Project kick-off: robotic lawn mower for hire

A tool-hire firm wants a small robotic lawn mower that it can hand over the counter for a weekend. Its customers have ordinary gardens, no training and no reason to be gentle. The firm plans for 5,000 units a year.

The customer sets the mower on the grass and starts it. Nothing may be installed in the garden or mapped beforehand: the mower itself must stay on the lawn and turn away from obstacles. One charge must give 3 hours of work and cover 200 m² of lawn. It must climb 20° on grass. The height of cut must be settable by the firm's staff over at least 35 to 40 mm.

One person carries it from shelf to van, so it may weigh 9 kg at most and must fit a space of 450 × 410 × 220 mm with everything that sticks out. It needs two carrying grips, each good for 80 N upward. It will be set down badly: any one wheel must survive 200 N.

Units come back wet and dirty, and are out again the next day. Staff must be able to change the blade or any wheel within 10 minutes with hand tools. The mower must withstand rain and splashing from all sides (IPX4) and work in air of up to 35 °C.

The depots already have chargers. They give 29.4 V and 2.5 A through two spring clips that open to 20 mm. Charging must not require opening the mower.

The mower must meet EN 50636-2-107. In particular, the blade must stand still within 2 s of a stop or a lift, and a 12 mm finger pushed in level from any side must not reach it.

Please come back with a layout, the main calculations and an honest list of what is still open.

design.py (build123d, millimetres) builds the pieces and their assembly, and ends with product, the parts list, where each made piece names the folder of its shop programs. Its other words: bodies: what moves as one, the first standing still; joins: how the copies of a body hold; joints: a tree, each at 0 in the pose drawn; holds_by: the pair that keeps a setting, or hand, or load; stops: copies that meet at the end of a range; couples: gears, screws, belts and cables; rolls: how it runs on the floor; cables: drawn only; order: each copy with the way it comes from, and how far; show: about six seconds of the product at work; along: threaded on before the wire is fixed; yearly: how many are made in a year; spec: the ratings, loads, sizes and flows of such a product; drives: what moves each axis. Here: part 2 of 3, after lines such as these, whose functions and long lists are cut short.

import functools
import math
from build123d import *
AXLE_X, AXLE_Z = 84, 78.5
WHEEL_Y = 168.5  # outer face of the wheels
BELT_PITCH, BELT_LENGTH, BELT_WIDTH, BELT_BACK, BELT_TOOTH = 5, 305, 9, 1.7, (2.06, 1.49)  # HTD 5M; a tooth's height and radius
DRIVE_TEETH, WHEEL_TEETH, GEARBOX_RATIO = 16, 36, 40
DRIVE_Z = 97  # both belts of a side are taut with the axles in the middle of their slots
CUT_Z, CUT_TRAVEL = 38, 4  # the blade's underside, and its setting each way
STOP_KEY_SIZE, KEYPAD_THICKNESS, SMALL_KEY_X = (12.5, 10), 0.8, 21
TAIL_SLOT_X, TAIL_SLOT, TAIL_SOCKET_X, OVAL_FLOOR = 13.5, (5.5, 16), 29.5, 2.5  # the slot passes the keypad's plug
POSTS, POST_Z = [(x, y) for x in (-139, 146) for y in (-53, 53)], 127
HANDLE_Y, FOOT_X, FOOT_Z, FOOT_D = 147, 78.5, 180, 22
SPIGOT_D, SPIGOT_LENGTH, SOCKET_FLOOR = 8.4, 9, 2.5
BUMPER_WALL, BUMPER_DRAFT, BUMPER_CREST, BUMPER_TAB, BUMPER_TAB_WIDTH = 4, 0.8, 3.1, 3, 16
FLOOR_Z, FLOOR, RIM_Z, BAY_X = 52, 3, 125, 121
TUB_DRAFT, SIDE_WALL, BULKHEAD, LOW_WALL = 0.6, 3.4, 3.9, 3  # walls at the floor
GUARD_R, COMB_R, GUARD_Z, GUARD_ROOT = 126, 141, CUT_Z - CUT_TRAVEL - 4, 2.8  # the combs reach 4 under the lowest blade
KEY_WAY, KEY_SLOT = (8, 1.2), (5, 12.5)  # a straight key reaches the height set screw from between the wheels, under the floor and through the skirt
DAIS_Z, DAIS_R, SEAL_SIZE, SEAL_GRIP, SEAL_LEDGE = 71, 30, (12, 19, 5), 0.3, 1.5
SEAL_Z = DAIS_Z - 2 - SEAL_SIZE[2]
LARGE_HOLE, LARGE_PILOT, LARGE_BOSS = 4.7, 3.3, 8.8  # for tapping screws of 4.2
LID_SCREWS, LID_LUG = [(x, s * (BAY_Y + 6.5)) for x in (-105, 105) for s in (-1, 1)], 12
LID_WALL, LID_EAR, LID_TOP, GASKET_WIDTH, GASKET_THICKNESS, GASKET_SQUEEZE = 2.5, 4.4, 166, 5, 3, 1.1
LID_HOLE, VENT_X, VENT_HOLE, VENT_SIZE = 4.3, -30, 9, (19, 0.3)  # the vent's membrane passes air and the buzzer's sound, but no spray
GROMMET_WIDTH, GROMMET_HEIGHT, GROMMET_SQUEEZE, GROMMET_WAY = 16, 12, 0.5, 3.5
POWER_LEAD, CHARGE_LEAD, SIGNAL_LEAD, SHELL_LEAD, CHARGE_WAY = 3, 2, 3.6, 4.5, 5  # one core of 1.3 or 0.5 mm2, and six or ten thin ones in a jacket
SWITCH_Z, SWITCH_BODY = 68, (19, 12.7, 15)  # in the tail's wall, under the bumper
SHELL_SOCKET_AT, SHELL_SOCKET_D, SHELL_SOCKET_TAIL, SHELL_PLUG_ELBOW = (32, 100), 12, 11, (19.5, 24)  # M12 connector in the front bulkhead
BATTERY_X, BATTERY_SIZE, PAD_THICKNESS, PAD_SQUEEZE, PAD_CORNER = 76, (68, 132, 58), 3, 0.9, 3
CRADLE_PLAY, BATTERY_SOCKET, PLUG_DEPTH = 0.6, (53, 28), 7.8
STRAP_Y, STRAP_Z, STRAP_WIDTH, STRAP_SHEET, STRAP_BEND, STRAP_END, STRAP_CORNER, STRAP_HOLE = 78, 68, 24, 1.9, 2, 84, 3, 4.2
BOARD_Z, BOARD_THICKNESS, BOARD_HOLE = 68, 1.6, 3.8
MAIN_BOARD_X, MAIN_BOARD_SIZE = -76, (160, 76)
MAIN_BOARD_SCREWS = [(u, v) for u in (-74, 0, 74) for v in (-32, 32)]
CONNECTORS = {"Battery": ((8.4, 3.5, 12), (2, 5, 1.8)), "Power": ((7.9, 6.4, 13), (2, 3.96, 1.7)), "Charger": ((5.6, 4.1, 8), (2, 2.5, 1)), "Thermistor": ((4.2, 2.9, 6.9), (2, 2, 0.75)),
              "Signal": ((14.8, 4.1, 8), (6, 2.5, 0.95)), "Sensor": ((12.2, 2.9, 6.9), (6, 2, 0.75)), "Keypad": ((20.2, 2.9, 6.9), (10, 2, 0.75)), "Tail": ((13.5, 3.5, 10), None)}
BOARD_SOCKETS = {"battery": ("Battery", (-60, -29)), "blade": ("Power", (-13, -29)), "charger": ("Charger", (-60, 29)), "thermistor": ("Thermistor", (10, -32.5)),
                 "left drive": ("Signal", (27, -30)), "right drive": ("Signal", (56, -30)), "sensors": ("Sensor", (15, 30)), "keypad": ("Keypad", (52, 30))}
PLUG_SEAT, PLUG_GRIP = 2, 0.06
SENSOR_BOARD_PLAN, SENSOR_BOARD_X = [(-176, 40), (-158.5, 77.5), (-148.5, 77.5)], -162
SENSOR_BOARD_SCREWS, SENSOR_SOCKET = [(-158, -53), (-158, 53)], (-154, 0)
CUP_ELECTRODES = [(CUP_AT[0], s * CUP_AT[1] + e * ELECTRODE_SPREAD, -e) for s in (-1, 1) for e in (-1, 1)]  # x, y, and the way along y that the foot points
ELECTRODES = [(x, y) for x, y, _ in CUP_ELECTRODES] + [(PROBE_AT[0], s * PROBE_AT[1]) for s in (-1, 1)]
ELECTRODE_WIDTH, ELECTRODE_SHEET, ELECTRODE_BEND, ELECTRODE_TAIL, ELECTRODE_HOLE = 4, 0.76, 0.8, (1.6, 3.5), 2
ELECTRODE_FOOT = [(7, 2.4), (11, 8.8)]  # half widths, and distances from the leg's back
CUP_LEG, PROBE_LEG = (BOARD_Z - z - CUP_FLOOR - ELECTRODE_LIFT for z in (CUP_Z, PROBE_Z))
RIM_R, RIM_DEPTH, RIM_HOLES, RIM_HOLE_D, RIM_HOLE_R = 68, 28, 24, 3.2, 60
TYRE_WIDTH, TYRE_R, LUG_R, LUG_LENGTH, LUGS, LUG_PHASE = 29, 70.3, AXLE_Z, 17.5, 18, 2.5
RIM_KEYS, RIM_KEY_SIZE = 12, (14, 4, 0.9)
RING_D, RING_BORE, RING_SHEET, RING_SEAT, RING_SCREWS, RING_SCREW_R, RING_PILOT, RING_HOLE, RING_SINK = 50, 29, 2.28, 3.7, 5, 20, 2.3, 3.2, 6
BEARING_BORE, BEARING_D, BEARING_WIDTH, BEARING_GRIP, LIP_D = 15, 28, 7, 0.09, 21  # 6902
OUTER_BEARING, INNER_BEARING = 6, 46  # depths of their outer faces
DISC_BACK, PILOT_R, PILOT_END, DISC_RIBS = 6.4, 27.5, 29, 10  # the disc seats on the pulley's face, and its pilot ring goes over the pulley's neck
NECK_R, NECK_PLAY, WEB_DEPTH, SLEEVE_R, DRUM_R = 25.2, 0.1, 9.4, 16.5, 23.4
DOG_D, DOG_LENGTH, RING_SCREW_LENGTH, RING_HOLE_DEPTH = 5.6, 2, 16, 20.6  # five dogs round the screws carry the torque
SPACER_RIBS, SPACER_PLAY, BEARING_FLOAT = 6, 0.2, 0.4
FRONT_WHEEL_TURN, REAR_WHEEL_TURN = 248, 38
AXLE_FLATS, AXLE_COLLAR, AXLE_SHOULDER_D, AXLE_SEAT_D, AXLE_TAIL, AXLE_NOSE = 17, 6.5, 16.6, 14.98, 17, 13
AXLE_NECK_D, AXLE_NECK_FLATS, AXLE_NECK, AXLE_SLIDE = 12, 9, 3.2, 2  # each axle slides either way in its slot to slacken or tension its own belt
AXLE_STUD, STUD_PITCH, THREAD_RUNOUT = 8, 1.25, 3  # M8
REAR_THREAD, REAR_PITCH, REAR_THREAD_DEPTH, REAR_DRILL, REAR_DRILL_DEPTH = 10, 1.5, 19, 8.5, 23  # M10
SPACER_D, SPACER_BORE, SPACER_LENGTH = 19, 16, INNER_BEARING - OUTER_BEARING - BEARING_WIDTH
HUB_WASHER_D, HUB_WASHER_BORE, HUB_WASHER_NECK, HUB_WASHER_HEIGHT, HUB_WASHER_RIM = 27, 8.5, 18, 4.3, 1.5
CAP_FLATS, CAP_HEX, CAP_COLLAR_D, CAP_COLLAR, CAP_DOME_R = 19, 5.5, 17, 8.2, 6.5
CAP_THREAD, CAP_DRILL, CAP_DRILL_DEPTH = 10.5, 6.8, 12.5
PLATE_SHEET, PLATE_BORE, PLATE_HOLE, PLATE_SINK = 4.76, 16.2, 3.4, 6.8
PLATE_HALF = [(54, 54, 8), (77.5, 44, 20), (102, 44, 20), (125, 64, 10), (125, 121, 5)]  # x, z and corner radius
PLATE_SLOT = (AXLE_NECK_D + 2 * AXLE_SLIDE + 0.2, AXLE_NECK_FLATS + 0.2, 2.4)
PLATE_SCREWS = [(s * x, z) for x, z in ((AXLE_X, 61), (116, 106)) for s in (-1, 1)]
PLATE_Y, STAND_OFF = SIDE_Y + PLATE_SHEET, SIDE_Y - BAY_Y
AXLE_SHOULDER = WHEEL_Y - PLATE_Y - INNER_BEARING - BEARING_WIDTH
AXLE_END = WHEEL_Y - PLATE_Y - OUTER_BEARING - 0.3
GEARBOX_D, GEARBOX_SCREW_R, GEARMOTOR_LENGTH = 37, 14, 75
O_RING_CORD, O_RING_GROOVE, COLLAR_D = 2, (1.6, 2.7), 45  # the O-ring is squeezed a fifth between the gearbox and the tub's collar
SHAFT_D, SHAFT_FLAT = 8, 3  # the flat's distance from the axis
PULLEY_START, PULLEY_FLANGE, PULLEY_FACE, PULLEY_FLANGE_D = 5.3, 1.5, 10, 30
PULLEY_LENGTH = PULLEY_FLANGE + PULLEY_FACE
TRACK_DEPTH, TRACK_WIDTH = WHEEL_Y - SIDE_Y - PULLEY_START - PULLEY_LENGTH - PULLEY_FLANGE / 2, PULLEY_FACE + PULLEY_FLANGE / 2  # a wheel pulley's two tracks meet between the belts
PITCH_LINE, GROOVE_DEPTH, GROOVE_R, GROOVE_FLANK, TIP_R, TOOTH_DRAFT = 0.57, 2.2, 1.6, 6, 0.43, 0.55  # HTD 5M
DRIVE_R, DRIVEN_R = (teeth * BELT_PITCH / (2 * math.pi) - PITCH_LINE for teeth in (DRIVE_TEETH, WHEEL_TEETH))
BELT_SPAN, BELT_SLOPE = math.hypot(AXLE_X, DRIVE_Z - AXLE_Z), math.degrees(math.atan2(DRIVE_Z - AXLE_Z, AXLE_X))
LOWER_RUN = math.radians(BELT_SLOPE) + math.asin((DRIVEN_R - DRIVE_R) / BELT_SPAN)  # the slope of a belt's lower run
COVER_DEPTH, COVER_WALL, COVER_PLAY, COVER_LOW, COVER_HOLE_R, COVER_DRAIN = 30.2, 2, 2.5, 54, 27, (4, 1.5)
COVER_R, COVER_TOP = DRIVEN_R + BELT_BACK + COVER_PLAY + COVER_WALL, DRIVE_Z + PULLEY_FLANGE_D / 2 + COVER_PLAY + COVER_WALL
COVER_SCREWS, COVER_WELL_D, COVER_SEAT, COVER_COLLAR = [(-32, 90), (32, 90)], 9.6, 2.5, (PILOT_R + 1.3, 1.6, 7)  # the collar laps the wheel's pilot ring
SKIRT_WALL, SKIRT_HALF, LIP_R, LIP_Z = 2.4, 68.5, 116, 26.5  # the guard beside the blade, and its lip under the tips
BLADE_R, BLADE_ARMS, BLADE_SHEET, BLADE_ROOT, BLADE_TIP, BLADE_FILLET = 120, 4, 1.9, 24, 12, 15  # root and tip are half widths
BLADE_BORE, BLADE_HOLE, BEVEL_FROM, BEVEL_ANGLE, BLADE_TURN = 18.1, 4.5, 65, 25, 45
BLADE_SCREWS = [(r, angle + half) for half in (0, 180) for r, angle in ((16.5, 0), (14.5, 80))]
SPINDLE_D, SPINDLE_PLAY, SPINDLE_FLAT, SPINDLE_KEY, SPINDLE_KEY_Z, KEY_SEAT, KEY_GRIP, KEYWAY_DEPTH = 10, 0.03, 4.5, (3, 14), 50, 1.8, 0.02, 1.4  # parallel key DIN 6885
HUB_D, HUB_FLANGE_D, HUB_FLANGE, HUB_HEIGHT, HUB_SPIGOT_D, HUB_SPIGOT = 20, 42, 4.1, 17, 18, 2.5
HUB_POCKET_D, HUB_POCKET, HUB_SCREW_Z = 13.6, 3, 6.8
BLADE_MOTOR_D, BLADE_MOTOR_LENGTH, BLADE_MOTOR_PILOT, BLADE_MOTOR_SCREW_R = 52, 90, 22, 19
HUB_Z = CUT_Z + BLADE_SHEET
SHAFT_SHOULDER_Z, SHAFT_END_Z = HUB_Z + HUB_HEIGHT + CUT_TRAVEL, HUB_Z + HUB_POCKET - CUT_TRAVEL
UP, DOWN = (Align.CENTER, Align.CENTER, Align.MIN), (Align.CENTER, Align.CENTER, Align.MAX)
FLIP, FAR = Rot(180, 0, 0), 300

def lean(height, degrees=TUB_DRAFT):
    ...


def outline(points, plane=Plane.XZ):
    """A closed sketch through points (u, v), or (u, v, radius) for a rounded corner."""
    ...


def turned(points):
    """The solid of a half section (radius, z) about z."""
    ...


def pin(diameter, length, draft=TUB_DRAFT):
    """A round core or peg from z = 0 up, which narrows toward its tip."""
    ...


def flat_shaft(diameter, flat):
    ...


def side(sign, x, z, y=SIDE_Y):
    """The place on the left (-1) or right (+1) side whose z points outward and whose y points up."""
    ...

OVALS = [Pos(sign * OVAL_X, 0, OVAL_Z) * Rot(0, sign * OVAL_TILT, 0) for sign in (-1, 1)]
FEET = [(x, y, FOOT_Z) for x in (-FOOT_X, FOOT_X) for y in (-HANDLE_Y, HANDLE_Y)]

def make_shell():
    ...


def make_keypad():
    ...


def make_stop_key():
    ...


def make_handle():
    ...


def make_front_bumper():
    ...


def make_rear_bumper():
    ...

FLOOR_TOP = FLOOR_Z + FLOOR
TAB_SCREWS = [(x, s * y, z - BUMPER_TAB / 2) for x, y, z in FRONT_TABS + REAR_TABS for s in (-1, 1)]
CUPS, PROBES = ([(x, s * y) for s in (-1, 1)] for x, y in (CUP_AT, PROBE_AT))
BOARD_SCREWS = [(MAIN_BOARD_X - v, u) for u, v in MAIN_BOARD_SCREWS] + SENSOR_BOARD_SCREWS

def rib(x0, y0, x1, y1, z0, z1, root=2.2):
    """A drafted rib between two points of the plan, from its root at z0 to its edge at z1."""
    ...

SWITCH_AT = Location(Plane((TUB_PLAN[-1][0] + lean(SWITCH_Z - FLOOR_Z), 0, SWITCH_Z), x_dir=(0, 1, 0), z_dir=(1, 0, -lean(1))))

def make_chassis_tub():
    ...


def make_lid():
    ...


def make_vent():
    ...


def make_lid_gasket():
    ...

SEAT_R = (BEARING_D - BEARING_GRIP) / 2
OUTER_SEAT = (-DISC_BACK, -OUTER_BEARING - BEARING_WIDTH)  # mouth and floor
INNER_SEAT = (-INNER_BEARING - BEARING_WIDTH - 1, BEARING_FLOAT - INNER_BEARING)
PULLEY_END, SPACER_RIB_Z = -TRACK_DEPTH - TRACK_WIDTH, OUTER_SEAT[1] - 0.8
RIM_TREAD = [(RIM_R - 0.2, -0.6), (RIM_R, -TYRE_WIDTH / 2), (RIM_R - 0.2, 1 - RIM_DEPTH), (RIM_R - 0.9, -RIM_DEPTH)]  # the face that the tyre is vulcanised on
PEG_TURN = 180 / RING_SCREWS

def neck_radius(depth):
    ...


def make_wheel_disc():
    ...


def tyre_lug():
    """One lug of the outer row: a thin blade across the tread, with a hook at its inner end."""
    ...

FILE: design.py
def make_tyre():
    lug = tyre_lug()
    with BuildPart() as part:
        revolve(outline([(RIM_R + 0.3, 0), (TYRE_R, 0), (TYRE_R + 0.9, -TYRE_WIDTH / 2, 60), (TYRE_R, -TYRE_WIDTH), (RIM_TREAD[-1][0] + 0.1, -TYRE_WIDTH), *RIM_TREAD[::-1]]), Axis.Z)
        with PolarLocations(0, LUGS, LUG_PHASE):
            add(lug)
        with PolarLocations(0, LUGS, LUG_PHASE + 180 / LUGS):
            add(Pos(0, 0, -TYRE_WIDTH) * FLIP * lug)
        with Locations((0, 0, -TYRE_WIDTH / 2)):
            with PolarLocations(RIM_R, RIM_KEYS):
                Box(2 * RIM_KEY_SIZE[2], *RIM_KEY_SIZE[:2], mode=Mode.SUBTRACT)
    return part.part


def pulley_teeth(teeth, grow=0):
    """The section of an HTD 5M pulley: round grooves with open flanks, and rounded tips."""
    radius, flank = teeth * BELT_PITCH / (2 * math.pi) - PITCH_LINE, math.radians(GROOVE_FLANK)
    centre, r = radius - GROOVE_DEPTH + GROOVE_R, GROOVE_R - grow
    with BuildSketch() as groove:
        with BuildLine():
            x, y = centre - r * math.sin(flank), r * math.cos(flank)
            ThreePointArc((x, -y), (centre - r, 0), (x, y))
            Polyline((x, y), (x + 2, y + 2 * math.tan(flank)), (x + 2, -y - 2 * math.tan(flank)), (x, -y))
        make_face()
    with BuildSketch() as sketch:
        Circle(radius + grow)
        with PolarLocations(0, teeth, 180 / teeth):
            add(groove.sketch, mode=Mode.SUBTRACT)
        fillet([v for v in sketch.vertices() if math.hypot(v.X, v.Y) > radius + grow - 0.001 and abs(v.Y) > 0.001], TIP_R + grow)
    return sketch.sketch


def make_wheel_pulley():
    """The wheel's hub: both bearings in its sleeve, the belt's two tracks on its drum, and the disc's screws in its face. Ribs in the sleeve keep the spacer on the axis."""
    (outer_mouth, outer_floor), (inner_mouth, inner_floor), teeth_from = OUTER_SEAT, INNER_SEAT, TRACK_DEPTH - TRACK_WIDTH
    bore = [(0, outer_mouth), (SEAT_R + 0.4, outer_mouth), (SEAT_R, outer_mouth - 0.7), (SEAT_R, outer_floor), (SEAT_R - 0.95, outer_floor), (SEAT_R - 1, SPACER_RIB_Z),
            (SEAT_R - 0.6, inner_floor), (SEAT_R, inner_floor), (SEAT_R, inner_mouth + 1), (SEAT_R + 0.6, inner_mouth)]
    hollow = [(SLEEVE_R, inner_mouth), (SLEEVE_R + lean(-inner_mouth - WEB_DEPTH), -WEB_DEPTH, 1), (DRUM_R - lean(-PULLEY_END - WEB_DEPTH), -WEB_DEPTH, 1), (DRUM_R, PULLEY_END), (0, PULLEY_END)]
    neck = [(0, -DISC_BACK), (NECK_R - 0.7, -DISC_BACK), (neck_radius(DISC_BACK + 1), -DISC_BACK - 1), (neck_radius(teeth_from), -teeth_from), (0, -teeth_from)]
    guide_r, draft = SPACER_D / 2 + SPACER_PLAY, lean(TRACK_WIDTH / 2, TOOTH_DRAFT)
    with BuildPart() as part:
        for depth, grow in ((teeth_from, -draft), (TRACK_DEPTH, draft), (-PULLEY_END, -draft)):
            with BuildSketch(Plane.XY.offset(-depth)):
                add(pulley_teeth(WHEEL_TEETH, grow))
        loft(ruled=True)
        add(turned(neck))
        add(turned(bore + hollow), mode=Mode.SUBTRACT)
        with PolarLocations(0, RING_SCREWS):
            add(rib(SLEEVE_R - 1, 0, DRUM_R + 1, 0, -WEB_DEPTH + 0.5, inner_mouth + 1, 2.3))
        with Locations((0, 0, 0.5 - WEB_DEPTH)):
            with PolarLocations(RING_SCREW_R, RING_SCREWS):
                Cone(3.65, 3.8, RING_HOLE_DEPTH + 2.5 - WEB_DEPTH, align=DOWN)
        guide = rib(guide_r, 0, SEAT_R + 0.5, 0, SPACER_RIB_Z, inner_floor + 1, 1.9) - Pos(0, 0, inner_floor) * Cone(guide_r + 2.5, guide_r - 0.5, 6, align=UP, mode=Mode.PRIVATE)
        with PolarLocations(0, SPACER_RIBS):
            add(guide)
        with Locations(Pos(0, 0, -DISC_BACK) * FLIP):
            with PolarLocations(RING_SCREW_R, RING_SCREWS):
                add(pin(DOG_D + 0.15, DOG_LENGTH + 0.2), mode=Mode.SUBTRACT)
                add(pin(RING_PILOT + 0.25, RING_HOLE_DEPTH - DISC_BACK, 0.55), mode=Mode.SUBTRACT)
            with PolarLocations(RING_SCREW_R, RING_SCREWS, PEG_TURN):
                Cylinder(1.8, WEB_DEPTH - DISC_BACK, align=UP, mode=Mode.SUBTRACT)
    return part.part


def make_hub_ring():
    with BuildPart() as part:
        Cylinder(RING_D / 2, RING_SHEET, align=UP)
        with Locations((0, 0, RING_SHEET)):
            Hole(RING_BORE / 2)
            with PolarLocations(RING_SCREW_R, RING_SCREWS):
                CounterSinkHole(RING_HOLE / 2, RING_SINK / 2, counter_sink_angle=90)
    return part.part


HUB_CAP_R = RING_D / 2 - 0.5


def make_hub_cap():
    """It hides a rear wheel's screws; its five pegs go through the disc between them, and their barbs catch behind it."""
    peg, barb, back = RING_PILOT / 2 - 0.05, RING_PILOT / 2 + 0.3, RING_SEAT - DISC_BACK
    with BuildPart() as part:
        revolve(outline([(RING_BORE / 2 - 0.4, 0), (HUB_CAP_R, 0), (HUB_CAP_R - 0.1, 2.1), (RING_BORE / 2 + 0.4, 2.1, 1)]), Axis.Z)
        with PolarLocations(RING_SCREW_R, RING_SCREWS, PEG_TURN):
            add(turned([(0, 0), (peg, 0), (peg, back), (barb, back - 0.2), (peg - 0.3, back - 2.8), (0, back - 2.8)]))
    return part.part


def make_bearing_spacer():
    with BuildPart() as part:
        Cylinder(SPACER_D / 2, SPACER_LENGTH, align=UP)
        Hole(SPACER_BORE / 2)
    return part.part


# ---------------------------------------------------------------- axles; z = 0 is the motor plate's outer face
AXLE_HEX_R = AXLE_FLATS / math.sqrt(3)
AXLE_INNER = [(0, -AXLE_TAIL), (AXLE_STUD / 2 - 1, -AXLE_TAIL), (AXLE_STUD / 2, 1 - AXLE_TAIL), (AXLE_STUD / 2, -AXLE_NECK), (AXLE_NECK_D / 2 - 0.4, -AXLE_NECK), (AXLE_NECK_D / 2, 0.4 - AXLE_NECK),
              (AXLE_NECK_D / 2, 0), (AXLE_HEX_R - 1, 0), (AXLE_HEX_R + 0.2, 1.2)]
AXLE_OUTER = [(AXLE_HEX_R + 0.2, AXLE_COLLAR - 1.7), (AXLE_SHOULDER_D / 2, AXLE_COLLAR), (AXLE_SHOULDER_D / 2, AXLE_SHOULDER), (AXLE_SEAT_D / 2, AXLE_SHOULDER), (AXLE_SEAT_D / 2, AXLE_END - 0.6), (AXLE_SEAT_D / 2 - 0.6, AXLE_END)]
FRONT_AXLE_END = [(AXLE_STUD / 2, AXLE_END), (AXLE_STUD / 2, AXLE_END + AXLE_NOSE - 1), (AXLE_STUD / 2 - 1, AXLE_END + AXLE_NOSE), (0, AXLE_END + AXLE_NOSE)]


def drilled(thread, drill, depth, full):
    """The half section of a tapped blind hole whose mouth is at z = 0, from its mouth to the drill's point."""
    core = drill / 2
    return [(thread / 2, 0), (thread / 2, -depth), (core, -depth), (core, -full), (0, -full - core * math.tan(math.radians(31)))]


def axle(end):
    with BuildPart() as part:
        with BuildSketch(Plane.XY.offset(-AXLE_TAIL)):
            RegularPolygon(AXLE_HEX_R, 6)
        extrude(amount=AXLE_TAIL + AXLE_END + AXLE_NOSE)
        revolve(outline(AXLE_INNER + AXLE_OUTER + end), Axis.Z, mode=Mode.INTERSECT)
        with Locations(*[(0, s * (AXLE_NECK_FLATS + AXLE_FLATS) / 2, 0) for s in (-1, 1)]):  # the flats that keep it from turning in its slot
            Box(AXLE_FLATS, AXLE_FLATS, AXLE_NECK, align=DOWN, mode=Mode.SUBTRACT)
    return part.part


def make_front_axle():
    return axle(FRONT_AXLE_END)


def make_rear_axle():
    return axle([(r, AXLE_END + z) for r, z in drilled(REAR_THREAD, REAR_DRILL, REAR_THREAD_DEPTH, REAR_DRILL_DEPTH)])


HUB_WASHER = [(HUB_WASHER_BORE / 2, 0), (HUB_WASHER_NECK / 2, 0), (HUB_WASHER_NECK / 2, HUB_WASHER_HEIGHT - HUB_WASHER_RIM), (HUB_WASHER_D / 2, HUB_WASHER_HEIGHT - HUB_WASHER_RIM),
              (HUB_WASHER_D / 2, HUB_WASHER_HEIGHT - 0.5), (HUB_WASHER_D / 2 - 0.5, HUB_WASHER_HEIGHT), (HUB_WASHER_BORE / 2, HUB_WASHER_HEIGHT)]


def make_hub_washer():
    with BuildPart() as part:
        revolve(outline(HUB_WASHER), Axis.Z)
    return part.part


CAP_HEX_R, CAP_DOME_Z = CAP_FLATS / math.sqrt(3), CAP_COLLAR + 1.5
CAP_OUTSIDE = [(CAP_HEX_R + 0.2, 0), (CAP_HEX_R + 0.2, CAP_HEX - 1.3), (CAP_COLLAR_D / 2, CAP_HEX), (CAP_COLLAR_D / 2, CAP_COLLAR - 1.5), (CAP_COLLAR_D / 2 - 1.5, CAP_COLLAR), (CAP_DOME_R, CAP_COLLAR), (CAP_DOME_R, CAP_DOME_Z)]


def make_cap_nut():
    with BuildPart() as part:
        with BuildSketch():
            RegularPolygon(CAP_HEX_R, 6)
        extrude(amount=CAP_DOME_Z + CAP_DOME_R)
        with BuildSketch(Plane.XZ):
            with BuildLine():
                Polyline((0, CAP_DOME_Z + CAP_DOME_R), (0, 0), *CAP_OUTSIDE)
                CenterArc((0, CAP_DOME_Z), CAP_DOME_R, 0, 90)
            make_face()
        revolve(axis=Axis.Z, mode=Mode.INTERSECT)
        revolve(outline([(0, 0)] + [(r, -z) for r, z in drilled(AXLE_STUD, CAP_DRILL, CAP_THREAD, CAP_DRILL_DEPTH)]), Axis.Z, mode=Mode.SUBTRACT)
    return part.part


# ---------------------------------------------------------------- drive; z points outward, z = 0 is the tub's outer face
PLATE_OUTLINE = PLATE_HALF + [(-x, z, r) for x, z, r in PLATE_HALF[::-1]]


def make_motor_plate():
    """Carries one side's gearmotor and both axles, and closes the belt cover's back; y is the height above the ground."""
    with BuildPart() as part:
        with BuildSketch():
            add(outline(PLATE_OUTLINE, Plane.XY))
            with Locations((-AXLE_X, AXLE_Z), (AXLE_X, AXLE_Z)):
                RectangleRounded(*PLATE_SLOT, mode=Mode.SUBTRACT)
            with Locations(*PLATE_SCREWS, *COVER_SCREWS):
                Circle(LARGE_HOLE / 2, mode=Mode.SUBTRACT)
        extrude(amount=PLATE_SHEET, dir=(0, 0, 1))
        with Locations((0, DRIVE_Z, PLATE_SHEET)):
            Hole(PLATE_BORE / 2)
            with PolarLocations(GEARBOX_SCREW_R, 4, 45):
                CounterSinkHole(PLATE_HOLE / 2, PLATE_SINK / 2, counter_sink_angle=90)
    return part.part


def pulley_bore():
    return flat_shaft(SHAFT_D + 0.08, SHAFT_FLAT + 0.04)


def make_drive_pulley():
    with BuildPart() as part:
        extrude(pulley_teeth(DRIVE_TEETH), PULLEY_LENGTH)
        Cylinder(PULLEY_FLANGE_D / 2, PULLEY_FLANGE, align=UP)
        extrude(pulley_bore(), PULLEY_LENGTH, mode=Mode.SUBTRACT)
    return part.part


def make_belt():
    """Round the drive pulley at the origin and a wheel pulley on +x; the teeth are drawn on the two free runs only"""
    def loop(grow):
        small, large = DRIVE_R + grow, DRIVEN_R + grow
        with BuildSketch() as sketch:
            with BuildLine():
                a, b = (-small * sine, small * cosine), (BELT_SPAN - large * sine, large * cosine)
                Line(a, b)
                ThreePointArc(b, (BELT_SPAN + large, 0), (b[0], -b[1]))
                Line((b[0], -b[1]), (a[0], -a[1]))
                ThreePointArc((a[0], -a[1]), (-small, 0), a)
            make_face()
        return sketch.sketch
    sine = (DRIVEN_R - DRIVE_R) / BELT_SPAN
    cosine = math.sqrt(1 - sine ** 2)
    with BuildPart() as part:
        with BuildSketch():
            add(loop(BELT_BACK))
            add(loop(0), mode=Mode.SUBTRACT)
            height, radius = BELT_TOOTH
            root = DRIVE_R - height + radius
            with Locations(*[(run * cosine - root * sine, s * (run * sine + root * cosine)) for s in (-1, 1) for run in range(12, 71, BELT_PITCH)]):
                Circle(radius)
        extrude(amount=BELT_WIDTH)
    return part.part


def cover_outline(z, inset):
    """Round each wheel pulley and along its belt's lower run, with room for the axle's slide; z = 0 is the motor plate's outer face."""
    r, end = COVER_R - inset, AXLE_X + AXLE_SLIDE
    leave = (AXLE_X - r * math.sin(LOWER_RUN), AXLE_Z - r * math.cos(LOWER_RUN))
    corner = (leave[0] - (COVER_LOW + inset - leave[1]) / math.tan(LOWER_RUN), COVER_LOW + inset)
    with BuildSketch(Plane.XY.offset(z)) as sketch:
        with BuildLine():
            Polyline((0, COVER_LOW + inset), corner, leave)
            RadiusArc(leave, (AXLE_X, AXLE_Z - r), -r)
            Line((AXLE_X, AXLE_Z - r), (end, AXLE_Z - r))
            CenterArc((end, AXLE_Z), r, -90, 180)
            Line((end, AXLE_Z + r), (0, COVER_TOP - inset))
            mirror(about=Plane.YZ)
        make_face()
    return sketch.sketch


def cover_wells(wall):
    with BuildPart() as part:
        with Locations(*[Pos(x, z, COVER_DEPTH) * FLIP for x, z in COVER_SCREWS]):
            add(pin(COVER_WELL_D + 2 * wall, COVER_DEPTH - COVER_SEAT * (1 - wall / COVER_WALL)))
    return part.part


def round_blade(points):
    """A half section (radius, height) turned about the blade's axis, as the belt cover sees it."""
    return Pos(0, 0, -PLATE_Y) * Rot(-90, 0, 0) * turned(points)


def cover_drains():
    width, depth = COVER_DRAIN
    return [Pos(s * (AXLE_X + AXLE_SLIDE / 2), AXLE_Z - COVER_R + 1, 0) * Box(width, 2 * COVER_WALL, depth, align=UP, mode=Mode.PRIVATE) for s in (-1, 1)]


def make_belt_cover():
    """The belts' case, and under it the skirt that carries the blade's guard from the front comb to the rear one."""
    outside, top, (bore, wall, height) = GUARD_R + SKIRT_WALL, COVER_LOW + COVER_WALL, COVER_COLLAR
    skirt = round_blade([(LIP_R, LIP_Z), (outside, LIP_Z + 0.4, 1.5), (outside, top), (GUARD_R, top), (GUARD_R, LIP_Z + 2.5, 0.6), (LIP_R, LIP_Z + 2.1)])
    roof = round_blade([(0, LIP_Z), (GUARD_R + 1, LIP_Z), (GUARD_R + 1, top), (0, top)])
    with BuildPart() as part:
        loft([cover_outline(0, 0), cover_outline(COVER_DEPTH, lean(COVER_DEPTH))], ruled=True)
        add(loft([cover_outline(0, 0.05), cover_outline(COVER_DEPTH, -lean(COVER_DEPTH))], ruled=True, mode=Mode.PRIVATE) & roof)  # inside the skirt the draft runs the other way
        add(skirt & Box(2 * SKIRT_HALF, FAR, COVER_DEPTH, align=UP, mode=Mode.PRIVATE))
        loft([cover_outline(0, COVER_WALL), cover_outline(COVER_DEPTH - COVER_WALL, COVER_WALL + lean(COVER_DEPTH - COVER_WALL))], ruled=True, mode=Mode.SUBTRACT)
        add(cover_wells(COVER_WALL))
        add(cover_wells(0), mode=Mode.SUBTRACT)
        for radius, amount, taper, mode in ((bore + wall + 0.2, height, 1, Mode.ADD), (bore, height, -1, Mode.SUBTRACT), (COVER_HOLE_R, -COVER_WALL, 0, Mode.SUBTRACT)):
            with BuildSketch(Plane.XY.offset(COVER_DEPTH)):
                with Locations((-AXLE_X, AXLE_Z), (AXLE_X, AXLE_Z)):
                    SlotCenterToCenter(2 * AXLE_SLIDE, 2 * radius)
            extrude(amount=amount, taper=taper, mode=mode)
        with Locations(*[(x, z, COVER_SEAT) for x, z in COVER_SCREWS]):
            Hole(LARGE_HOLE / 2, COVER_SEAT)
        with BuildSketch():
            with Locations((0, HUB_Z + HUB_SCREW_Z)):
                SlotOverall(KEY_SLOT[1], KEY_SLOT[0], rotation=90)
        extrude(amount=COVER_DEPTH, mode=Mode.SUBTRACT)
        add(cover_drains(), mode=Mode.SUBTRACT)
    return part.part


def make_o_ring():
    with BuildPart() as part:
        Torus((GEARBOX_D + O_RING_CORD) / 2, O_RING_CORD / 2)
    return part.part


def make_gearmotor():
    """Planetary gearbox, brushed motor and the plastic end cap with its Hall sensor."""
    r = GEARBOX_D / 2
    with BuildPart() as part:
        revolve(outline([(5.05, 2.5), (8, 2.5), (8, 0), (r, 0), (r, -28), (r - 0.6, -28), (r - 0.6, 7 - GEARMOTOR_LENGTH, 1), (r - 2, 7 - GEARMOTOR_LENGTH), (r - 2, -GEARMOTOR_LENGTH, 2), (0, -GEARMOTOR_LENGTH), (0, -14), (5.05, -14)]), Axis.Z)
        with PolarLocations(GEARBOX_SCREW_R, 4, 45):
            Hole(1.5, 7)  # M3
    return part.part


GEARMOTOR_SHAFT_END = PULLEY_START + 2 * PULLEY_LENGTH - 0.3


def make_gearmotor_shaft():
    with BuildPart() as part:
        revolve(outline([(0, -14), (5, -14), (5, PULLEY_START), (0, PULLEY_START)]), Axis.Z)
        extrude(flat_shaft(SHAFT_D, SHAFT_FLAT), GEARMOTOR_SHAFT_END)
        with Locations((0, 0, GEARMOTOR_SHAFT_END)):
            Hole(2, 9)  # M4
    return part.part


# ---------------------------------------------------------------- cutting unit
BLADE_END = math.sqrt(BLADE_R ** 2 - BLADE_TIP ** 2)
BLADE_CORNERS = [(x * math.cos(a) - y * math.sin(a), x * math.sin(a) + y * math.cos(a), r)
                 for a in (2 * math.pi * k / BLADE_ARMS for k in range(BLADE_ARMS)) for x, y, r in ((BLADE_END, -BLADE_TIP, 2), (BLADE_END, BLADE_TIP, 2), (BLADE_ROOT, BLADE_ROOT, BLADE_FILLET))]
EDGE_WAY = Vector(BLADE_ROOT - BLADE_END, BLADE_ROOT - BLADE_TIP, 0).normalized()
CUTTING_EDGE = [Vector(BLADE_END, BLADE_TIP, 0) + EDGE_WAY * run for run in (-3, BLADE_END - BEVEL_FROM)]


def blade_screws(turn=0):
    return [(r * math.cos(math.radians(angle + turn)), r * math.sin(math.radians(angle + turn))) for r, angle in BLADE_SCREWS]


def make_blade():
    width = BLADE_SHEET / math.tan(math.radians(BEVEL_ANGLE))
    across = Plane(CUTTING_EDGE[0], x_dir=(-EDGE_WAY.Y, EDGE_WAY.X, 0), z_dir=EDGE_WAY)
    with BuildPart() as part:
        extrude(outline(BLADE_CORNERS, Plane.XY), BLADE_SHEET, dir=(0, 0, 1))
        with Locations((0, 0, BLADE_SHEET)):
            Hole(BLADE_BORE / 2)
            with Locations(*blade_screws(-BLADE_TURN)):
                Hole(BLADE_HOLE / 2)
        bevel = extrude(outline([(0, 0), (width, BLADE_SHEET), (-1, BLADE_SHEET), (-1, 0)], across), (CUTTING_EDGE[1] - CUTTING_EDGE[0]).length, dir=EDGE_WAY, mode=Mode.PRIVATE)
        with PolarLocations(0, BLADE_ARMS):
            add(bevel, mode=Mode.SUBTRACT)
    return part.part


HUB_TOP_SIDE = [(HUB_FLANGE_D / 2, HUB_FLANGE - 0.5), (HUB_FLANGE_D / 2 - 0.5, HUB_FLANGE), (HUB_D / 2, HUB_FLANGE), (HUB_D / 2, HUB_HEIGHT - 0.5), (HUB_D / 2 - 0.5, HUB_HEIGHT)]
HUB_UNDERSIDE = [(HUB_SPIGOT_D / 2 - 0.5, -HUB_SPIGOT), (HUB_SPIGOT_D / 2, 0.5 - HUB_SPIGOT), (HUB_SPIGOT_D / 2, 0), (HUB_FLANGE_D / 2, 0)]
HUB_BORE, KEYWAY = SPINDLE_D, (SPINDLE_KEY[0] + 0.05, SPINDLE_D / 2 + KEYWAY_DEPTH)

def make_blade_hub():
    """z = 0 is the face on which the blade seats. The key carries the torque; the set screw opposite only keeps the height."""
    with BuildPart() as part:
        revolve(outline(HUB_UNDERSIDE + HUB_TOP_SIDE + [(HUB_BORE / 2, HUB_HEIGHT), (HUB_BORE / 2, HUB_POCKET), (HUB_POCKET_D / 2, HUB_POCKET), (HUB_POCKET_D / 2, -HUB_SPIGOT)]), Axis.Z)
        with Locations((0, 0, HUB_FLANGE)):
            with Locations(*blade_screws()):
                Hole(2, HUB_FLANGE)  # M4
        Box(KEYWAY[1], KEYWAY[0], HUB_HEIGHT, align=(Align.MIN, Align.CENTER, Align.MIN), mode=Mode.SUBTRACT)
        with Locations(Pos(0, 0, HUB_SCREW_Z) * Rot(0, -90, 0)):
            Cylinder(2.5, HUB_D / 2, align=UP, mode=Mode.SUBTRACT)  # M5
    return part.part


def make_blade_motor():
    """z = 0 is its mounting face."""
    r, top, bore = BLADE_MOTOR_D / 2, BLADE_MOTOR_LENGTH, SEAL_SIZE[0] / 2 + 0.05
    with BuildPart() as part:
        revolve(outline([(bore, -1.9), (BLADE_MOTOR_PILOT / 2, -1.9), (BLADE_MOTOR_PILOT / 2, 0), (r, 0), (r, 9), (r - 0.5, 9), (r - 0.5, top - 18), (r, top - 18), (r, top - 4, 2), (11, top - 4), (10, top), (0, top),
                         (0, top - 6), (bore, top - 6), (bore, 66), (18.5, 66), (18.5, 14), (bore, 14)]), Axis.Z)
        with PolarLocations(BLADE_MOTOR_SCREW_R, 4, 45):
            Cylinder(2, 8, align=UP, mode=Mode.SUBTRACT)  # M4
    return part.part


def make_blade_key(grip=0):
    """Its back lies on x = 0; with a grip, it is its own seat in the shaft."""
    width, length = SPINDLE_KEY
    with BuildPart() as part:
        with BuildSketch(Plane.YZ):
            SlotOverall(length, width - grip, rotation=90)
        extrude(amount=width)
    return part.part


KEY_AT = Pos(SPINDLE_D / 2 - KEY_SEAT, 0, SPINDLE_KEY_Z - DAIS_Z)


def make_blade_motor_rotor():
    shoulder, end, r = SHAFT_SHOULDER_Z - DAIS_Z, SHAFT_END_Z - DAIS_Z, SEAL_SIZE[0] / 2
    with BuildPart() as part:
        revolve(outline([(0, shoulder), (r, shoulder), (r, 15), (18, 15), (18, 65), (r, 65), (r, BLADE_MOTOR_LENGTH - 6), (0, BLADE_MOTOR_LENGTH - 6)]), Axis.Z)
        extrude(Rot(0, 0, 180) * flat_shaft(SPINDLE_D - SPINDLE_PLAY, SPINDLE_FLAT), end)
        add(KEY_AT * make_blade_key(KEY_GRIP), mode=Mode.SUBTRACT)
        with Locations((0, 0, end)):
            Cylinder(2, 10, align=UP, mode=Mode.SUBTRACT)  # M4
    return part.part


def make_shaft_seal():
    bore, outside, width = SEAL_SIZE
    with BuildPart() as part:
        revolve(outline([(bore / 2, 0), (outside / 2, 0), (outside / 2, width), (outside / 2 - 1.5, width), (outside / 2 - 1.5, 1.5), (bore / 2 + 1.2, 1.5), (bore / 2 + 1.2, width - 1), (bore / 2, width - 1)]), Axis.Z)
    return part.part


# ---------------------------------------------------------------- battery, boards and wiring parts
BATTERY_Z = FLOOR_TOP + PAD_THICKNESS - PAD_SQUEEZE
STRAP_RISE, STRAP_HALF = BATTERY_Z + BATTERY_SIZE[2] - STRAP_Z, BATTERY_SIZE[1] / 2 + 1.5


def make_battery():
    with BuildPart() as part:
        Box(*BATTERY_SIZE, align=UP)
        fillet(part.edges().filter_by(Axis.X), 9)
        with Locations(Pos(BATTERY_SOCKET[0] - BATTERY_X, BATTERY_SOCKET[1], BATTERY_SIZE[2] - PLUG_DEPTH) * Rot(0, 0, 90)):
            add(plug_room("Battery"), mode=Mode.SUBTRACT)
    return part.part


def make_battery_pad():
    with BuildPart() as part:
        with BuildSketch():
            RectangleRounded(*BATTERY_SIZE[:2], PAD_CORNER)
        extrude(amount=PAD_THICKNESS)
    return part.part


def make_battery_strap():
    """A hat section along x; z = 0 is the underside of its feet."""
    t, r = STRAP_SHEET, STRAP_BEND
    inner = [(STRAP_END, 0), (STRAP_HALF, 0, r + t), (STRAP_HALF, STRAP_RISE, r)]
    outer = [(STRAP_HALF + t, STRAP_RISE + t, r + t), (STRAP_HALF + t, t, r), (STRAP_END, t)]
    half = inner[::-1] + outer[::-1]
    with BuildPart() as part:
        extrude(outline(half + [(-x, *rest) for x, *rest in half[::-1]]), STRAP_WIDTH / 2, both=True)
        with Locations((-STRAP_Y, 0, t), (STRAP_Y, 0, t)):
            Hole(STRAP_HOLE / 2, t)
        fillet(part.edges().filter_by(Axis.Z).group_by(lambda edge: abs(edge.center().X))[-1], STRAP_CORNER)
    return part.part


def pin_row(kind, play=0):
    ways, pitch, hole = CONNECTORS[kind][1]
    with BuildSketch() as sketch:
        with GridLocations(pitch, 0, ways, 1):
            Circle(hole / 2 - play)
    return sketch.sketch


def make_main_board():
    with BuildPart() as part:
        with BuildSketch():
            Rectangle(*MAIN_BOARD_SIZE)
            with Locations(*MAIN_BOARD_SCREWS):
                Circle(BOARD_HOLE / 2, mode=Mode.SUBTRACT)
            for kind, at in BOARD_SOCKETS.values():
                add(Pos(*at) * pin_row(kind), mode=Mode.SUBTRACT)
        extrude(amount=BOARD_THICKNESS)
    return part.part


SENSOR_OUTLINE = [(x - SENSOR_BOARD_X, y) for x, y in SENSOR_BOARD_PLAN + [(x, -y) for x, y in SENSOR_BOARD_PLAN[::-1]]]


def make_sensor_board():
    with BuildPart() as part:
        with BuildSketch():
            add(outline(SENSOR_OUTLINE, Plane.XY))
            for places, diameter in ((SENSOR_BOARD_SCREWS, BOARD_HOLE), (ELECTRODES, ELECTRODE_HOLE)):
                with Locations(*[(x - SENSOR_BOARD_X, y) for x, y in places]):
                    Circle(diameter / 2, mode=Mode.SUBTRACT)
            add(Pos(SENSOR_SOCKET[0] - SENSOR_BOARD_X, SENSOR_SOCKET[1]) * Rot(0, 0, 90) * pin_row("Sensor"), mode=Mode.SUBTRACT)
        extrude(amount=BOARD_THICKNESS, dir=(0, 0, 1))
    return part.part


def electrode_outline(end):
    """The tail, the shoulder that stops under the sensor board on y = 0, and the leg down to the given end."""
    tail, tail_length = ELECTRODE_TAIL
    half = [*end, (ELECTRODE_WIDTH / 2, 0, 0.4), (tail / 2, 0), (tail / 2, tail_length, 0.4)]
    return half + [(-x, *rest) for x, *rest in half[::-1]]


def foot_outline():
    """Half widths and distances from the leg's back, from the foot's tip to its root."""
    (heel, root), (toe, tip) = ELECTRODE_FOOT
    return [(toe, tip, 1), (heel, root, 1), (ELECTRODE_WIDTH / 2, root, 0.4)]


def make_grass_electrode():
    """Its leg is flat in xy; its foot is bent to +z, and faces the grass through half of a cup's floor."""
    t, half, knee = ELECTRODE_SHEET, ELECTRODE_WIDTH / 2, ELECTRODE_BEND + ELECTRODE_SHEET
    foot = foot_outline() + [(half, knee)]
    with BuildPart() as part:
        extrude(outline(electrode_outline([(half, knee - CUP_LEG)]), Plane.XY), t, dir=(0, 0, 1))
        revolve(outline([(-half, 0), (half, 0), (half, t), (-half, t)], Plane.XZ.offset(CUP_LEG - knee)), Axis((0, knee - CUP_LEG, knee), (-1, 0, 0)), 90)
        extrude(outline(foot + [(-x, *rest) for x, *rest in foot[::-1]], Plane.XZ.offset(CUP_LEG)), t, dir=(0, 1, 0))
    return part.part


PROBE_OUTLINE = electrode_outline([(ELECTRODE_WIDTH / 2, -PROBE_LEG, 0.8)])


def make_probe_electrode():
    """Flat in xy; it reaches the floor of a hollow pin."""
    with BuildPart() as part:
        extrude(outline(PROBE_OUTLINE, Plane.XY), ELECTRODE_SHEET, dir=(0, 0, 1))
    return part.part


@functools.cache
def socket(kind):
    """A keyed header on a board, or without pins on a lead."""
    (length, width, height), pins = CONNECTORS[kind]
    with BuildPart() as part:
        Box(length + 1.8, width + 1.7, 0.6 * height + PLUG_SEAT, align=UP)
        if pins:
            extrude(pin_row(kind, 0.1), -3.4)
        with Locations((0, 0, PLUG_SEAT)):
            add(plug_room(kind), mode=Mode.SUBTRACT)
    return part.part


@functools.cache
def plug(kind):
    return plug_body(*CONNECTORS[kind][0])


def plug_room(kind):
    length, width, height = CONNECTORS[kind][0]
    return plug_body(length - PLUG_GRIP, width - PLUG_GRIP, height)


def plug_body(length, width, height):
    with BuildPart() as part:
        Box(length, width, height, align=UP)
        with Locations((length / 4, -width / 2, 0)):
            Box(1.2, 1.7, height, align=UP)
    return part.part


def make_shell_socket():
    """z = 0 is the bulkhead's outer face, on which its flange seals."""
    r = SHELL_SOCKET_D / 2
    with BuildPart() as part:
        revolve(outline([(0, -SHELL_SOCKET_TAIL), (r, -SHELL_SOCKET_TAIL), (r, 0), (r + 3, 0), (r + 3, 3), (r, 3), (r, 11.5), (r - 0.5, 12), (0, 12)]), Axis.Z)
    return part.part


def make_shell_plug():
    """Angled; its lead leaves along -y."""
    bore, (at, reach) = (SHELL_SOCKET_D - PLUG_GRIP) / 2, SHELL_PLUG_ELBOW
    with BuildPart() as part:
        revolve(outline([(0, 12), (bore, 12), (bore, 4), (7.5, 4), (7.5, at + 6.5, 2), (0, at + 6.5)]), Axis.Z)
        with Locations(Pos(0, 0, at) * Rot(90, 0, 0)):
            Cone(5, 4, reach, align=UP)
    return part.part


def grommet(ways):
    """Slides into a bulkhead's notch, which squeezes it onto its leads; z = 0 is the rim, x = 0 the bulkhead's middle. ways: y and bore of each."""
    half, depth, wall = GROMMET_WIDTH / 2 + GROMMET_SQUEEZE, GROMMET_HEIGHT + GROMMET_SQUEEZE, BULKHEAD - 2 * lean(RIM_Z - FLOOR_TOP) + 0.2
    with BuildPart() as part:
        extrude(outline([(-half, 0), (0.4 - half, -depth), (half - 0.4, -depth), (half, 0)], Plane.YZ), wall / 2, both=True)
        with Locations((-wall / 2 - 0.6, 0, 0), (wall / 2 + 0.6, 0, 0)):
            Box(1.2, GROMMET_WIDTH + 4, GROMMET_HEIGHT + 2, align=DOWN)
        for y, bore in ways:
            with Locations(Pos(0, y, -GROMMET_HEIGHT / 2) * Rot(0, 90, 0)):
                Cylinder(bore / 2, 10, mode=Mode.SUBTRACT)
    return part.part


def make_main_switch():
    """Bezel, booted rocker, and the body in which its leads are potted, with a spring barb at each end."""
    end = SWITCH_BODY[0] / 2
    with BuildPart() as part:
        Box(SWITCH_BODY[0] + 4, SWITCH_BODY[1] + 4, 2, align=UP)
        Box(*SWITCH_BODY, align=DOWN)
        for s in (-1, 1):
            extrude(outline([(s * end, -LOW_WALL), (s * (end + 0.55), -LOW_WALL - 0.1), (s * end, -LOW_WALL - 5)]), 2.5, both=True)
        extrude(outline([(-8.3, 2), (8.3, 2), (8.3, 5.1, 1), (-8.3, 3)]), 5, both=True)
    return part.part


TERMINAL_SHEET = 0.8


def ring_terminal(hole, outside):
    with BuildPart() as part:
        with BuildSketch():
            Circle(outside / 2)
            Rectangle(outside / 2 + 4, 4, align=(Align.MIN, Align.CENTER))
            Circle(hole / 2, mode=Mode.SUBTRACT)
        extrude(amount=TERMINAL_SHEET)
        with Locations(Pos(outside / 2 + 3, 0, 2) * Rot(0, 90, 0)):
            Cylinder(1.9, 7, align=UP)
    return part.part


# ---------------------------------------------------------------- standard parts
def headed(diameter, length, head, tip, drive, depth):
    """head: the half section from under the head to its top; drive: a hexagon's flats, or None for a cross recess."""
    top = head[-1][1]
    with BuildPart() as part:
        revolve(outline([(0, -length), (tip[0] / 2, -length), (diameter / 2, tip[1] - length), *head, (0, top)]), Axis.Z)
        with BuildSketch(Plane.XY.offset(top)):
            if drive:
                RegularPolygon(drive / 2, 6, major_radius=False)
            else:
                Rectangle(diameter * 1.05, diameter * 0.24)
                Rectangle(diameter * 0.24, diameter * 1.05)
        extrude(amount=-depth, mode=Mode.SUBTRACT)
    return part.part


def tapping_screw(d, length):
    return headed(d, length, [(d / 2, 0), (0.95 * d, 0), (0.95 * d, 0.48 * d), (0.62 * d, 0.83 * d)], (0.2 * d, 0.8 * d), None, 0.45 * d)


def button_screw(d, length, head_d, key):
    r, h = head_d / 2, 0.55 * d
    return headed(d, length, [(d / 2, 0), (r, 0), (r, 0.15 * h), (0.88 * r, 0.62 * h, 0.6 * d), (0.42 * r, h)], (0.8 * d, 0.1 * d), key, 0.32 * d)


def countersunk_screw(d, length, head_d, key, tip):
    return headed(d, length, [(d / 2, (d - head_d) / 2), (head_d / 2, 0)], tip, key, 0.4 * d)


def washer(bore, outside, thickness):
    with BuildPart() as part:
        Cylinder(outside / 2, thickness, align=UP)
        Hole(bore / 2)
    return part.part


def lock_nut(d, flats, hexagon, height):
    with BuildPart() as part:
        with BuildSketch():
            RegularPolygon(flats / 2, 6, major_radius=False)
        extrude(amount=hexagon)
        revolve(outline([(0, 0), (0.47 * flats, 0), (0.47 * flats, height - 1), (0.4 * flats, height), (0, height)]), Axis.Z)
        Hole(d / 2)
    return part.part


def thin_nut(d, flats, height):
    with BuildPart() as part:
        with BuildSketch():
            RegularPolygon(flats / 2, 6, major_radius=False)
        extrude(amount=height)
        Hole(d / 2)
    return part.part


# ---------------------------------------------------------------- places
SIDES = {"left": -1, "right": 1}
WHEEL_NAMES = ["left front wheel", "right front wheel", "left rear wheel", "right rear wheel"]
WHEEL_SPOTS = [(sign, x) for x in (-AXLE_X, AXLE_X) for sign in (-1, 1)]
AXLES = [side(sign, x, AXLE_Z, PLATE_Y) for sign, x in WHEEL_SPOTS]
HUBS = [side(sign, x, AXLE_Z, WHEEL_Y) for sign, x in WHEEL_SPOTS]
WHEELS = [hub * Rot(0, 0, turn) for hub, turn in zip(HUBS, [FRONT_WHEEL_TURN] * 2 + [REAR_WHEEL_TURN] * 2)]
DRIVES = [side(sign, 0, DRIVE_Z) for sign in (-1, 1)]
AXLE_SEATS = [axle_at * Pos(0, 0, -PLATE_SHEET) * FLIP for axle_at in AXLES]
RING_SCREW_SPOTS = [Rot(0, 0, 360 * k / RING_SCREWS) * Pos(RING_SCREW_R, 0, -RING_SEAT) for k in range(RING_SCREWS)]
SPINDLE = Rot(0, 0, 90)  # the height set screw faces the left side
DAIS_SEATS = [Rot(0, 0, 45 + 90 * k) * Pos(BLADE_MOTOR_SCREW_R, 0, DAIS_Z - FLOOR) * FLIP for k in range(4)]
BEARINGS = [wheel * Pos(0, 0, -depth - BEARING_WIDTH) for depth in (OUTER_BEARING, INNER_BEARING) for wheel in WHEELS]
MAIN_BOARD = Pos(MAIN_BOARD_X, 0, BOARD_Z) * Rot(0, 0, 90)
BOARD_TOP = BOARD_Z + BOARD_THICKNESS
SOCKETS = {kind: [MAIN_BOARD * Pos(*at, BOARD_THICKNESS) for its_kind, at in BOARD_SOCKETS.values() if its_kind == kind] for kind in CONNECTORS}
SOCKETS["Sensor"].append(Pos(*SENSOR_SOCKET, BOARD_TOP) * Rot(0, 0, 90))
SOCKETS["Tail"].append(OVALS[0] * Plane((-TAIL_SOCKET_X, 0, -OVAL_FLOOR - (CONNECTORS["Tail"][0][1] + 1.7) / 2), x_dir=(0, 1, 0), z_dir=(1, 0, 0)).location)
PLUGS = {kind: [at * Pos(0, 0, PLUG_SEAT) for at in places] for kind, places in SOCKETS.items()}
BATTERY_PLUG = Pos(*BATTERY_SOCKET, BATTERY_Z + BATTERY_SIZE[2] - PLUG_DEPTH) * Rot(0, 0, 90)
PLUGS["Battery"].append(BATTERY_PLUG)
FOOT_SEATS = [Pos(x, y, z - SPIGOT_LENGTH - SOCKET_FLOOR) * FLIP for x, y, z in FEET]
GROMMET_X = BAY_X - (BULKHEAD - 2 * lean(RIM_Z - FLOOR_TOP)) / 2
WASHER_M4, WASHER_M8 = (4.3, 9, 0.8), (8.4, 16, 1.6)
POLES = [seat * Pos(0, 0, WASHER_M8[2]) * Rot(0, 0, turn) for seat, turn in zip(AXLE_SEATS, (-140, -40))]  # the charging terminals point forward and up

if __name__ == "__main__":
    disc, tyre, pulley, belt, drive_pulley = make_wheel_disc(), make_tyre(), make_wheel_pulley(), make_belt(), make_drive_pulley()
    handle, ring, cap, cover, plate = make_handle(), make_hub_ring(), make_hub_cap(), make_belt_cover(), make_motor_plate()
    front_axle, rear_axle, spacer, hub_washer, cap_nut = make_front_axle(), make_rear_axle(), make_bearing_spacer(), make_hub_washer(), make_cap_nut()
    gearmotor, gearmotor_shaft, o_ring, nut = make_gearmotor(), make_gearmotor_shaft(), make_o_ring(), lock_nut(AXLE_STUD, 13, 6.8, 9.2)
    electrode, probe = make_grass_electrode(), make_probe_electrode()
    outer_ring, inner_ring = washer(19.4, BEARING_D, BEARING_WIDTH), washer(BEARING_BORE, 19.2, BEARING_WIDTH)
    small_screw, large_screw, long_screw = tapping_screw(3.5, 13), tapping_screw(4.2, 13), tapping_screw(4.2, 16)
    ring_screw, gearbox_screw = countersunk_screw(3, RING_SCREW_LENGTH, 6, None, (0.6, 2.3)), countersunk_screw(3, 10, 6.7, 2, (2.4, 0.3))
    button_m4, blade_screw, axle_screw = button_screw(4, 8, 7.6, 2.5), button_screw(4, 6, 7.6, 2.5), button_screw(REAR_THREAD, 16, 17.5, 6)
    cap_screw = headed(4, 10, [(2, 0), (3.5, 0), (3.5, 3.6), (3.15, 4)], (3.1, 0.5), 3, 2.2)
    washer_m4, washer_m8, belt_washer = washer(*WASHER_M4), washer(*WASHER_M8), washer(4.3, PULLEY_FLANGE_D, PULLEY_FLANGE)
    pole_terminal, handle_terminal = ring_terminal(8.4, 15), ring_terminal(4.4, 9)
    stack_end = PULLEY_START + 2 * PULLEY_LENGTH
    assembly = Compound(children=[
        Pos(0, 0, 0) * make_chassis_tub(),  # Chassis tub-1
        Pos(0, 0, 0) * make_shell(),  # Shell-1
        Pos(0, 0, 0) * make_front_bumper(),  # Front bumper-1
        Pos(0, 0, 0) * make_rear_bumper(),  # Rear bumper-1
        *[Pos(x, y, z + BUMPER_TAB) * large_screw for x, y, z in TAB_SCREWS],  # Bumper screw
        *[Pos(x, y, POST_Z - FLOOR) * FLIP * large_screw for x, y in POSTS],  # Shell screw
        *[Pos(0, sign * HANDLE_Y, FOOT_Z) * handle for sign in (-1, 1)],  # Handle
        *[seat * Rot(0, 0, turn) * handle_terminal for seat, turn in zip(FOOT_SEATS, (-90, 90))],  # Handle terminal
        *[seat * Pos(0, 0, TERMINAL_SHEET * (k < 2)) * large_screw for k, seat in enumerate(FOOT_SEATS)],  # Handle screw
        OVALS[0] * make_keypad(),  # Keypad-1
        OVALS[0] * Pos(0, 0, KEYPAD_THICKNESS) * make_stop_key(),  # Stop button-1
        Pos(0, 0, RIM_Z) * make_lid(),  # Lid-1
        Pos(0, 0, RIM_Z - GASKET_SQUEEZE) * make_lid_gasket(),  # Lid gasket-1
        Pos(VENT_X, 0, LID_TOP) * make_vent(),  # Vent membrane-1
        *[Pos(x, y, RIM_Z + LID_EAR) * small_screw for x, y in LID_SCREWS],  # Lid screw
        Pos(-GROMMET_X, 0, RIM_Z) * grommet([(-CHARGE_WAY, CHARGE_LEAD), (0, SIGNAL_LEAD), (CHARGE_WAY, CHARGE_LEAD)]),  # Front grommet-1
        Pos(GROMMET_X, 0, RIM_Z) * grommet([(-GROMMET_WAY, POWER_LEAD), (GROMMET_WAY, POWER_LEAD)]),  # Rear grommet-1
        *[at * front_axle for at in AXLES[:2]],  # Front axle
        *[at * rear_axle for at in AXLES[2:]],  # Rear axle
        *[seat * washer_m8 for seat in AXLE_SEATS],  # Axle washer
        *[at * pole_terminal for at in POLES],  # Charging terminal
        *[seat * Pos(0, 0, WASHER_M8[2] + TERMINAL_SHEET * (k < 2)) * nut for k, seat in enumerate(AXLE_SEATS)],  # Axle nut
        *[wheel * disc for wheel in WHEELS],  # Wheel disc
        *[wheel * tyre for wheel in WHEELS],  # Tyre
        *[wheel * pulley for wheel in WHEELS],  # Wheel pulley
        *[at * outer_ring for at in BEARINGS],  # Bearing outer ring
        *[at * inner_ring for at in BEARINGS],  # Bearing inner ring
        *[hub * Pos(0, 0, -INNER_BEARING) * spacer for hub in HUBS],  # Bearing spacer
        *[wheel * Pos(0, 0, -RING_SEAT) * ring for wheel in WHEELS[:2]],  # Hub ring
        *[wheel * spot * Pos(0, 0, RING_SHEET * (k < 2)) * ring_screw for k, wheel in enumerate(WHEELS) for spot in RING_SCREW_SPOTS],  # Ring screw
        *[wheel * Pos(0, 0, -RING_SEAT) * cap for wheel in WHEELS[2:]],  # Hub cap
        *[hub * Pos(0, 0, -OUTER_BEARING) * hub_washer for hub in HUBS[:2]],  # Hub washer
        *[hub * Pos(0, 0, HUB_WASHER_HEIGHT - OUTER_BEARING) * Rot(0, 0, 30) * cap_nut for hub in HUBS[:2]],  # Cap nut
        *[hub * Pos(0, 0, -OUTER_BEARING) * axle_screw for hub in HUBS[2:]],  # Rear axle screw, thread lock
        *[drive * gearmotor for drive in DRIVES],  # Gearmotor
        *[drive * gearmotor_shaft for drive in DRIVES],  # Gearmotor shaft
        *[side(sign, 0, 0) * plate for sign in (-1, 1)],  # Motor plate
        *[drive * Rot(0, 0, 45 + 90 * k) * Pos(GEARBOX_SCREW_R, 0, PLATE_SHEET) * gearbox_screw for drive in DRIVES for k in range(4)],  # Gearmotor screw, thread lock
        *[side(sign, x, z, PLATE_Y) * long_screw for sign in (-1, 1) for x, z in PLATE_SCREWS],  # Plate screw
        *[drive * Pos(0, 0, O_RING_CORD / 2 - O_RING_GROOVE[1]) * o_ring for drive in DRIVES],  # Gearmotor O-ring
        *[drive * Pos(0, 0, PULLEY_START + k * PULLEY_LENGTH) * drive_pulley for k in (0, 1) for drive in DRIVES],  # Drive pulley
        *[drive * Pos(0, 0, PULLEY_START + (k + 1) * PULLEY_LENGTH - (PULLEY_FACE + BELT_WIDTH) / 2) * Rot(0, 0, turn) * belt for k, turn in enumerate((-BELT_SLOPE, 180 + BELT_SLOPE)) for drive in DRIVES],  # Toothed belt
        *[drive * Pos(0, 0, stack_end) * belt_washer for drive in DRIVES],  # Belt washer
        *[drive * Pos(0, 0, stack_end + PULLEY_FLANGE) * button_m4 for drive in DRIVES],  # Drive pulley screw, thread lock
        *[side(sign, 0, 0, PLATE_Y) * cover for sign in (-1, 1)],  # Belt cover
        *[side(sign, x, z, PLATE_Y + COVER_SEAT) * long_screw for sign in (-1, 1) for x, z in COVER_SCREWS],  # Cover screw
        Pos(0, 0, SEAL_Z + SEAL_SIZE[2]) * FLIP * make_shaft_seal(),  # Shaft seal-1
        Pos(0, 0, DAIS_Z) * make_blade_motor(),  # Blade motor-1
        SPINDLE * Pos(0, 0, DAIS_Z) * make_blade_motor_rotor(),  # Blade motor rotor-1
        SPINDLE * Pos(0, 0, DAIS_Z) * KEY_AT * make_blade_key(),  # Blade key-1
        *[seat * washer_m4 for seat in DAIS_SEATS],  # Blade motor washer
        *[seat * Pos(0, 0, WASHER_M4[2]) * cap_screw for seat in DAIS_SEATS],  # Blade motor screw, thread lock
        SPINDLE * Pos(0, 0, HUB_Z) * make_blade_hub(),  # Blade hub-1
        SPINDLE * Pos(-SPINDLE_FLAT - 6, 0, HUB_Z + HUB_SCREW_Z) * Rot(0, -90, 0) * headed(5, 6, [(2.5, 0)], (3.8, 0.6), 2.5, 3),  # Height set screw, thread lock-1
        Pos(0, 0, SHAFT_END_Z) * FLIP * washer(4.3, 12, 1),  # Hub stop washer-1
        Pos(0, 0, SHAFT_END_Z - 1) * FLIP * button_m4,  # Hub stop screw, thread lock-1
        SPINDLE * Pos(0, 0, CUT_Z) * Rot(0, 0, BLADE_TURN) * make_blade(),  # Blade-1
        *[SPINDLE * Pos(x, y, CUT_Z) * FLIP * blade_screw for x, y in blade_screws()],  # Blade screw, thread lock
        Pos(BATTERY_X, 0, FLOOR_TOP) * make_battery_pad(),  # Battery pad-1
        Pos(BATTERY_X, 0, BATTERY_Z) * make_battery(),  # Battery-1
        Pos(BATTERY_X, 0, STRAP_Z) * Rot(0, 0, 90) * make_battery_strap(),  # Battery strap-1
        *[Pos(BATTERY_X, sign * STRAP_Y, STRAP_Z + STRAP_SHEET) * small_screw for sign in (-1, 1)],  # Strap screw
        SWITCH_AT * make_main_switch(),  # Main switch-1
        MAIN_BOARD * make_main_board(),  # Main board-1
        Pos(SENSOR_BOARD_X, 0, BOARD_Z) * make_sensor_board(),  # Sensor board-1
        *[Pos(x, y, BOARD_TOP) * small_screw for x, y in BOARD_SCREWS],  # Board screw
        *[Plane((x, y - way * ELECTRODE_SHEET / 2, BOARD_Z), x_dir=(-way, 0, 0), z_dir=(0, way, 0)).location * electrode for x, y, way in CUP_ELECTRODES],  # Grass sensor electrode
        *[Plane((x - ELECTRODE_SHEET / 2, y, BOARD_Z), x_dir=(0, 1, 0), z_dir=(1, 0, 0)).location * probe for x, y in PROBES],  # Probe electrode
        *[at * socket("Battery") for at in SOCKETS["Battery"]],  # Battery socket
        *[at * plug("Battery") for at in PLUGS["Battery"]],  # Battery plug
        *[at * socket("Power") for at in SOCKETS["Power"]],  # Power socket
        *[at * plug("Power") for at in PLUGS["Power"]],  # Power plug
        *[at * socket("Charger") for at in SOCKETS["Charger"]],  # Charger socket
        *[at * plug("Charger") for at in PLUGS["Charger"]],  # Charger plug
        *[at * socket("Thermistor") for at in SOCKETS["Thermistor"]],  # Thermistor socket
        *[at * plug("Thermistor") for at in PLUGS["Thermistor"]],  # Thermistor plug
        *[at * socket("Signal") for at in SOCKETS["Signal"]],  # Signal socket
        *[at * plug("Signal") for at in PLUGS["Signal"]],  # Signal plug
        *[at * socket("Sensor") for at in SOCKETS["Sensor"]],  # Sensor socket
        *[at * plug("Sensor") for at in PLUGS["Sensor"]],  # Sensor plug
        *[at * socket("Keypad") for at in SOCKETS["Keypad"]],  # Keypad socket
        *[at * plug("Keypad") for at in PLUGS["Keypad"]],  # Keypad plug
        *[at * socket("Tail") for at in SOCKETS["Tail"]],  # Tail socket
        *[at * plug("Tail") for at in PLUGS["Tail"]],  # Tail plug
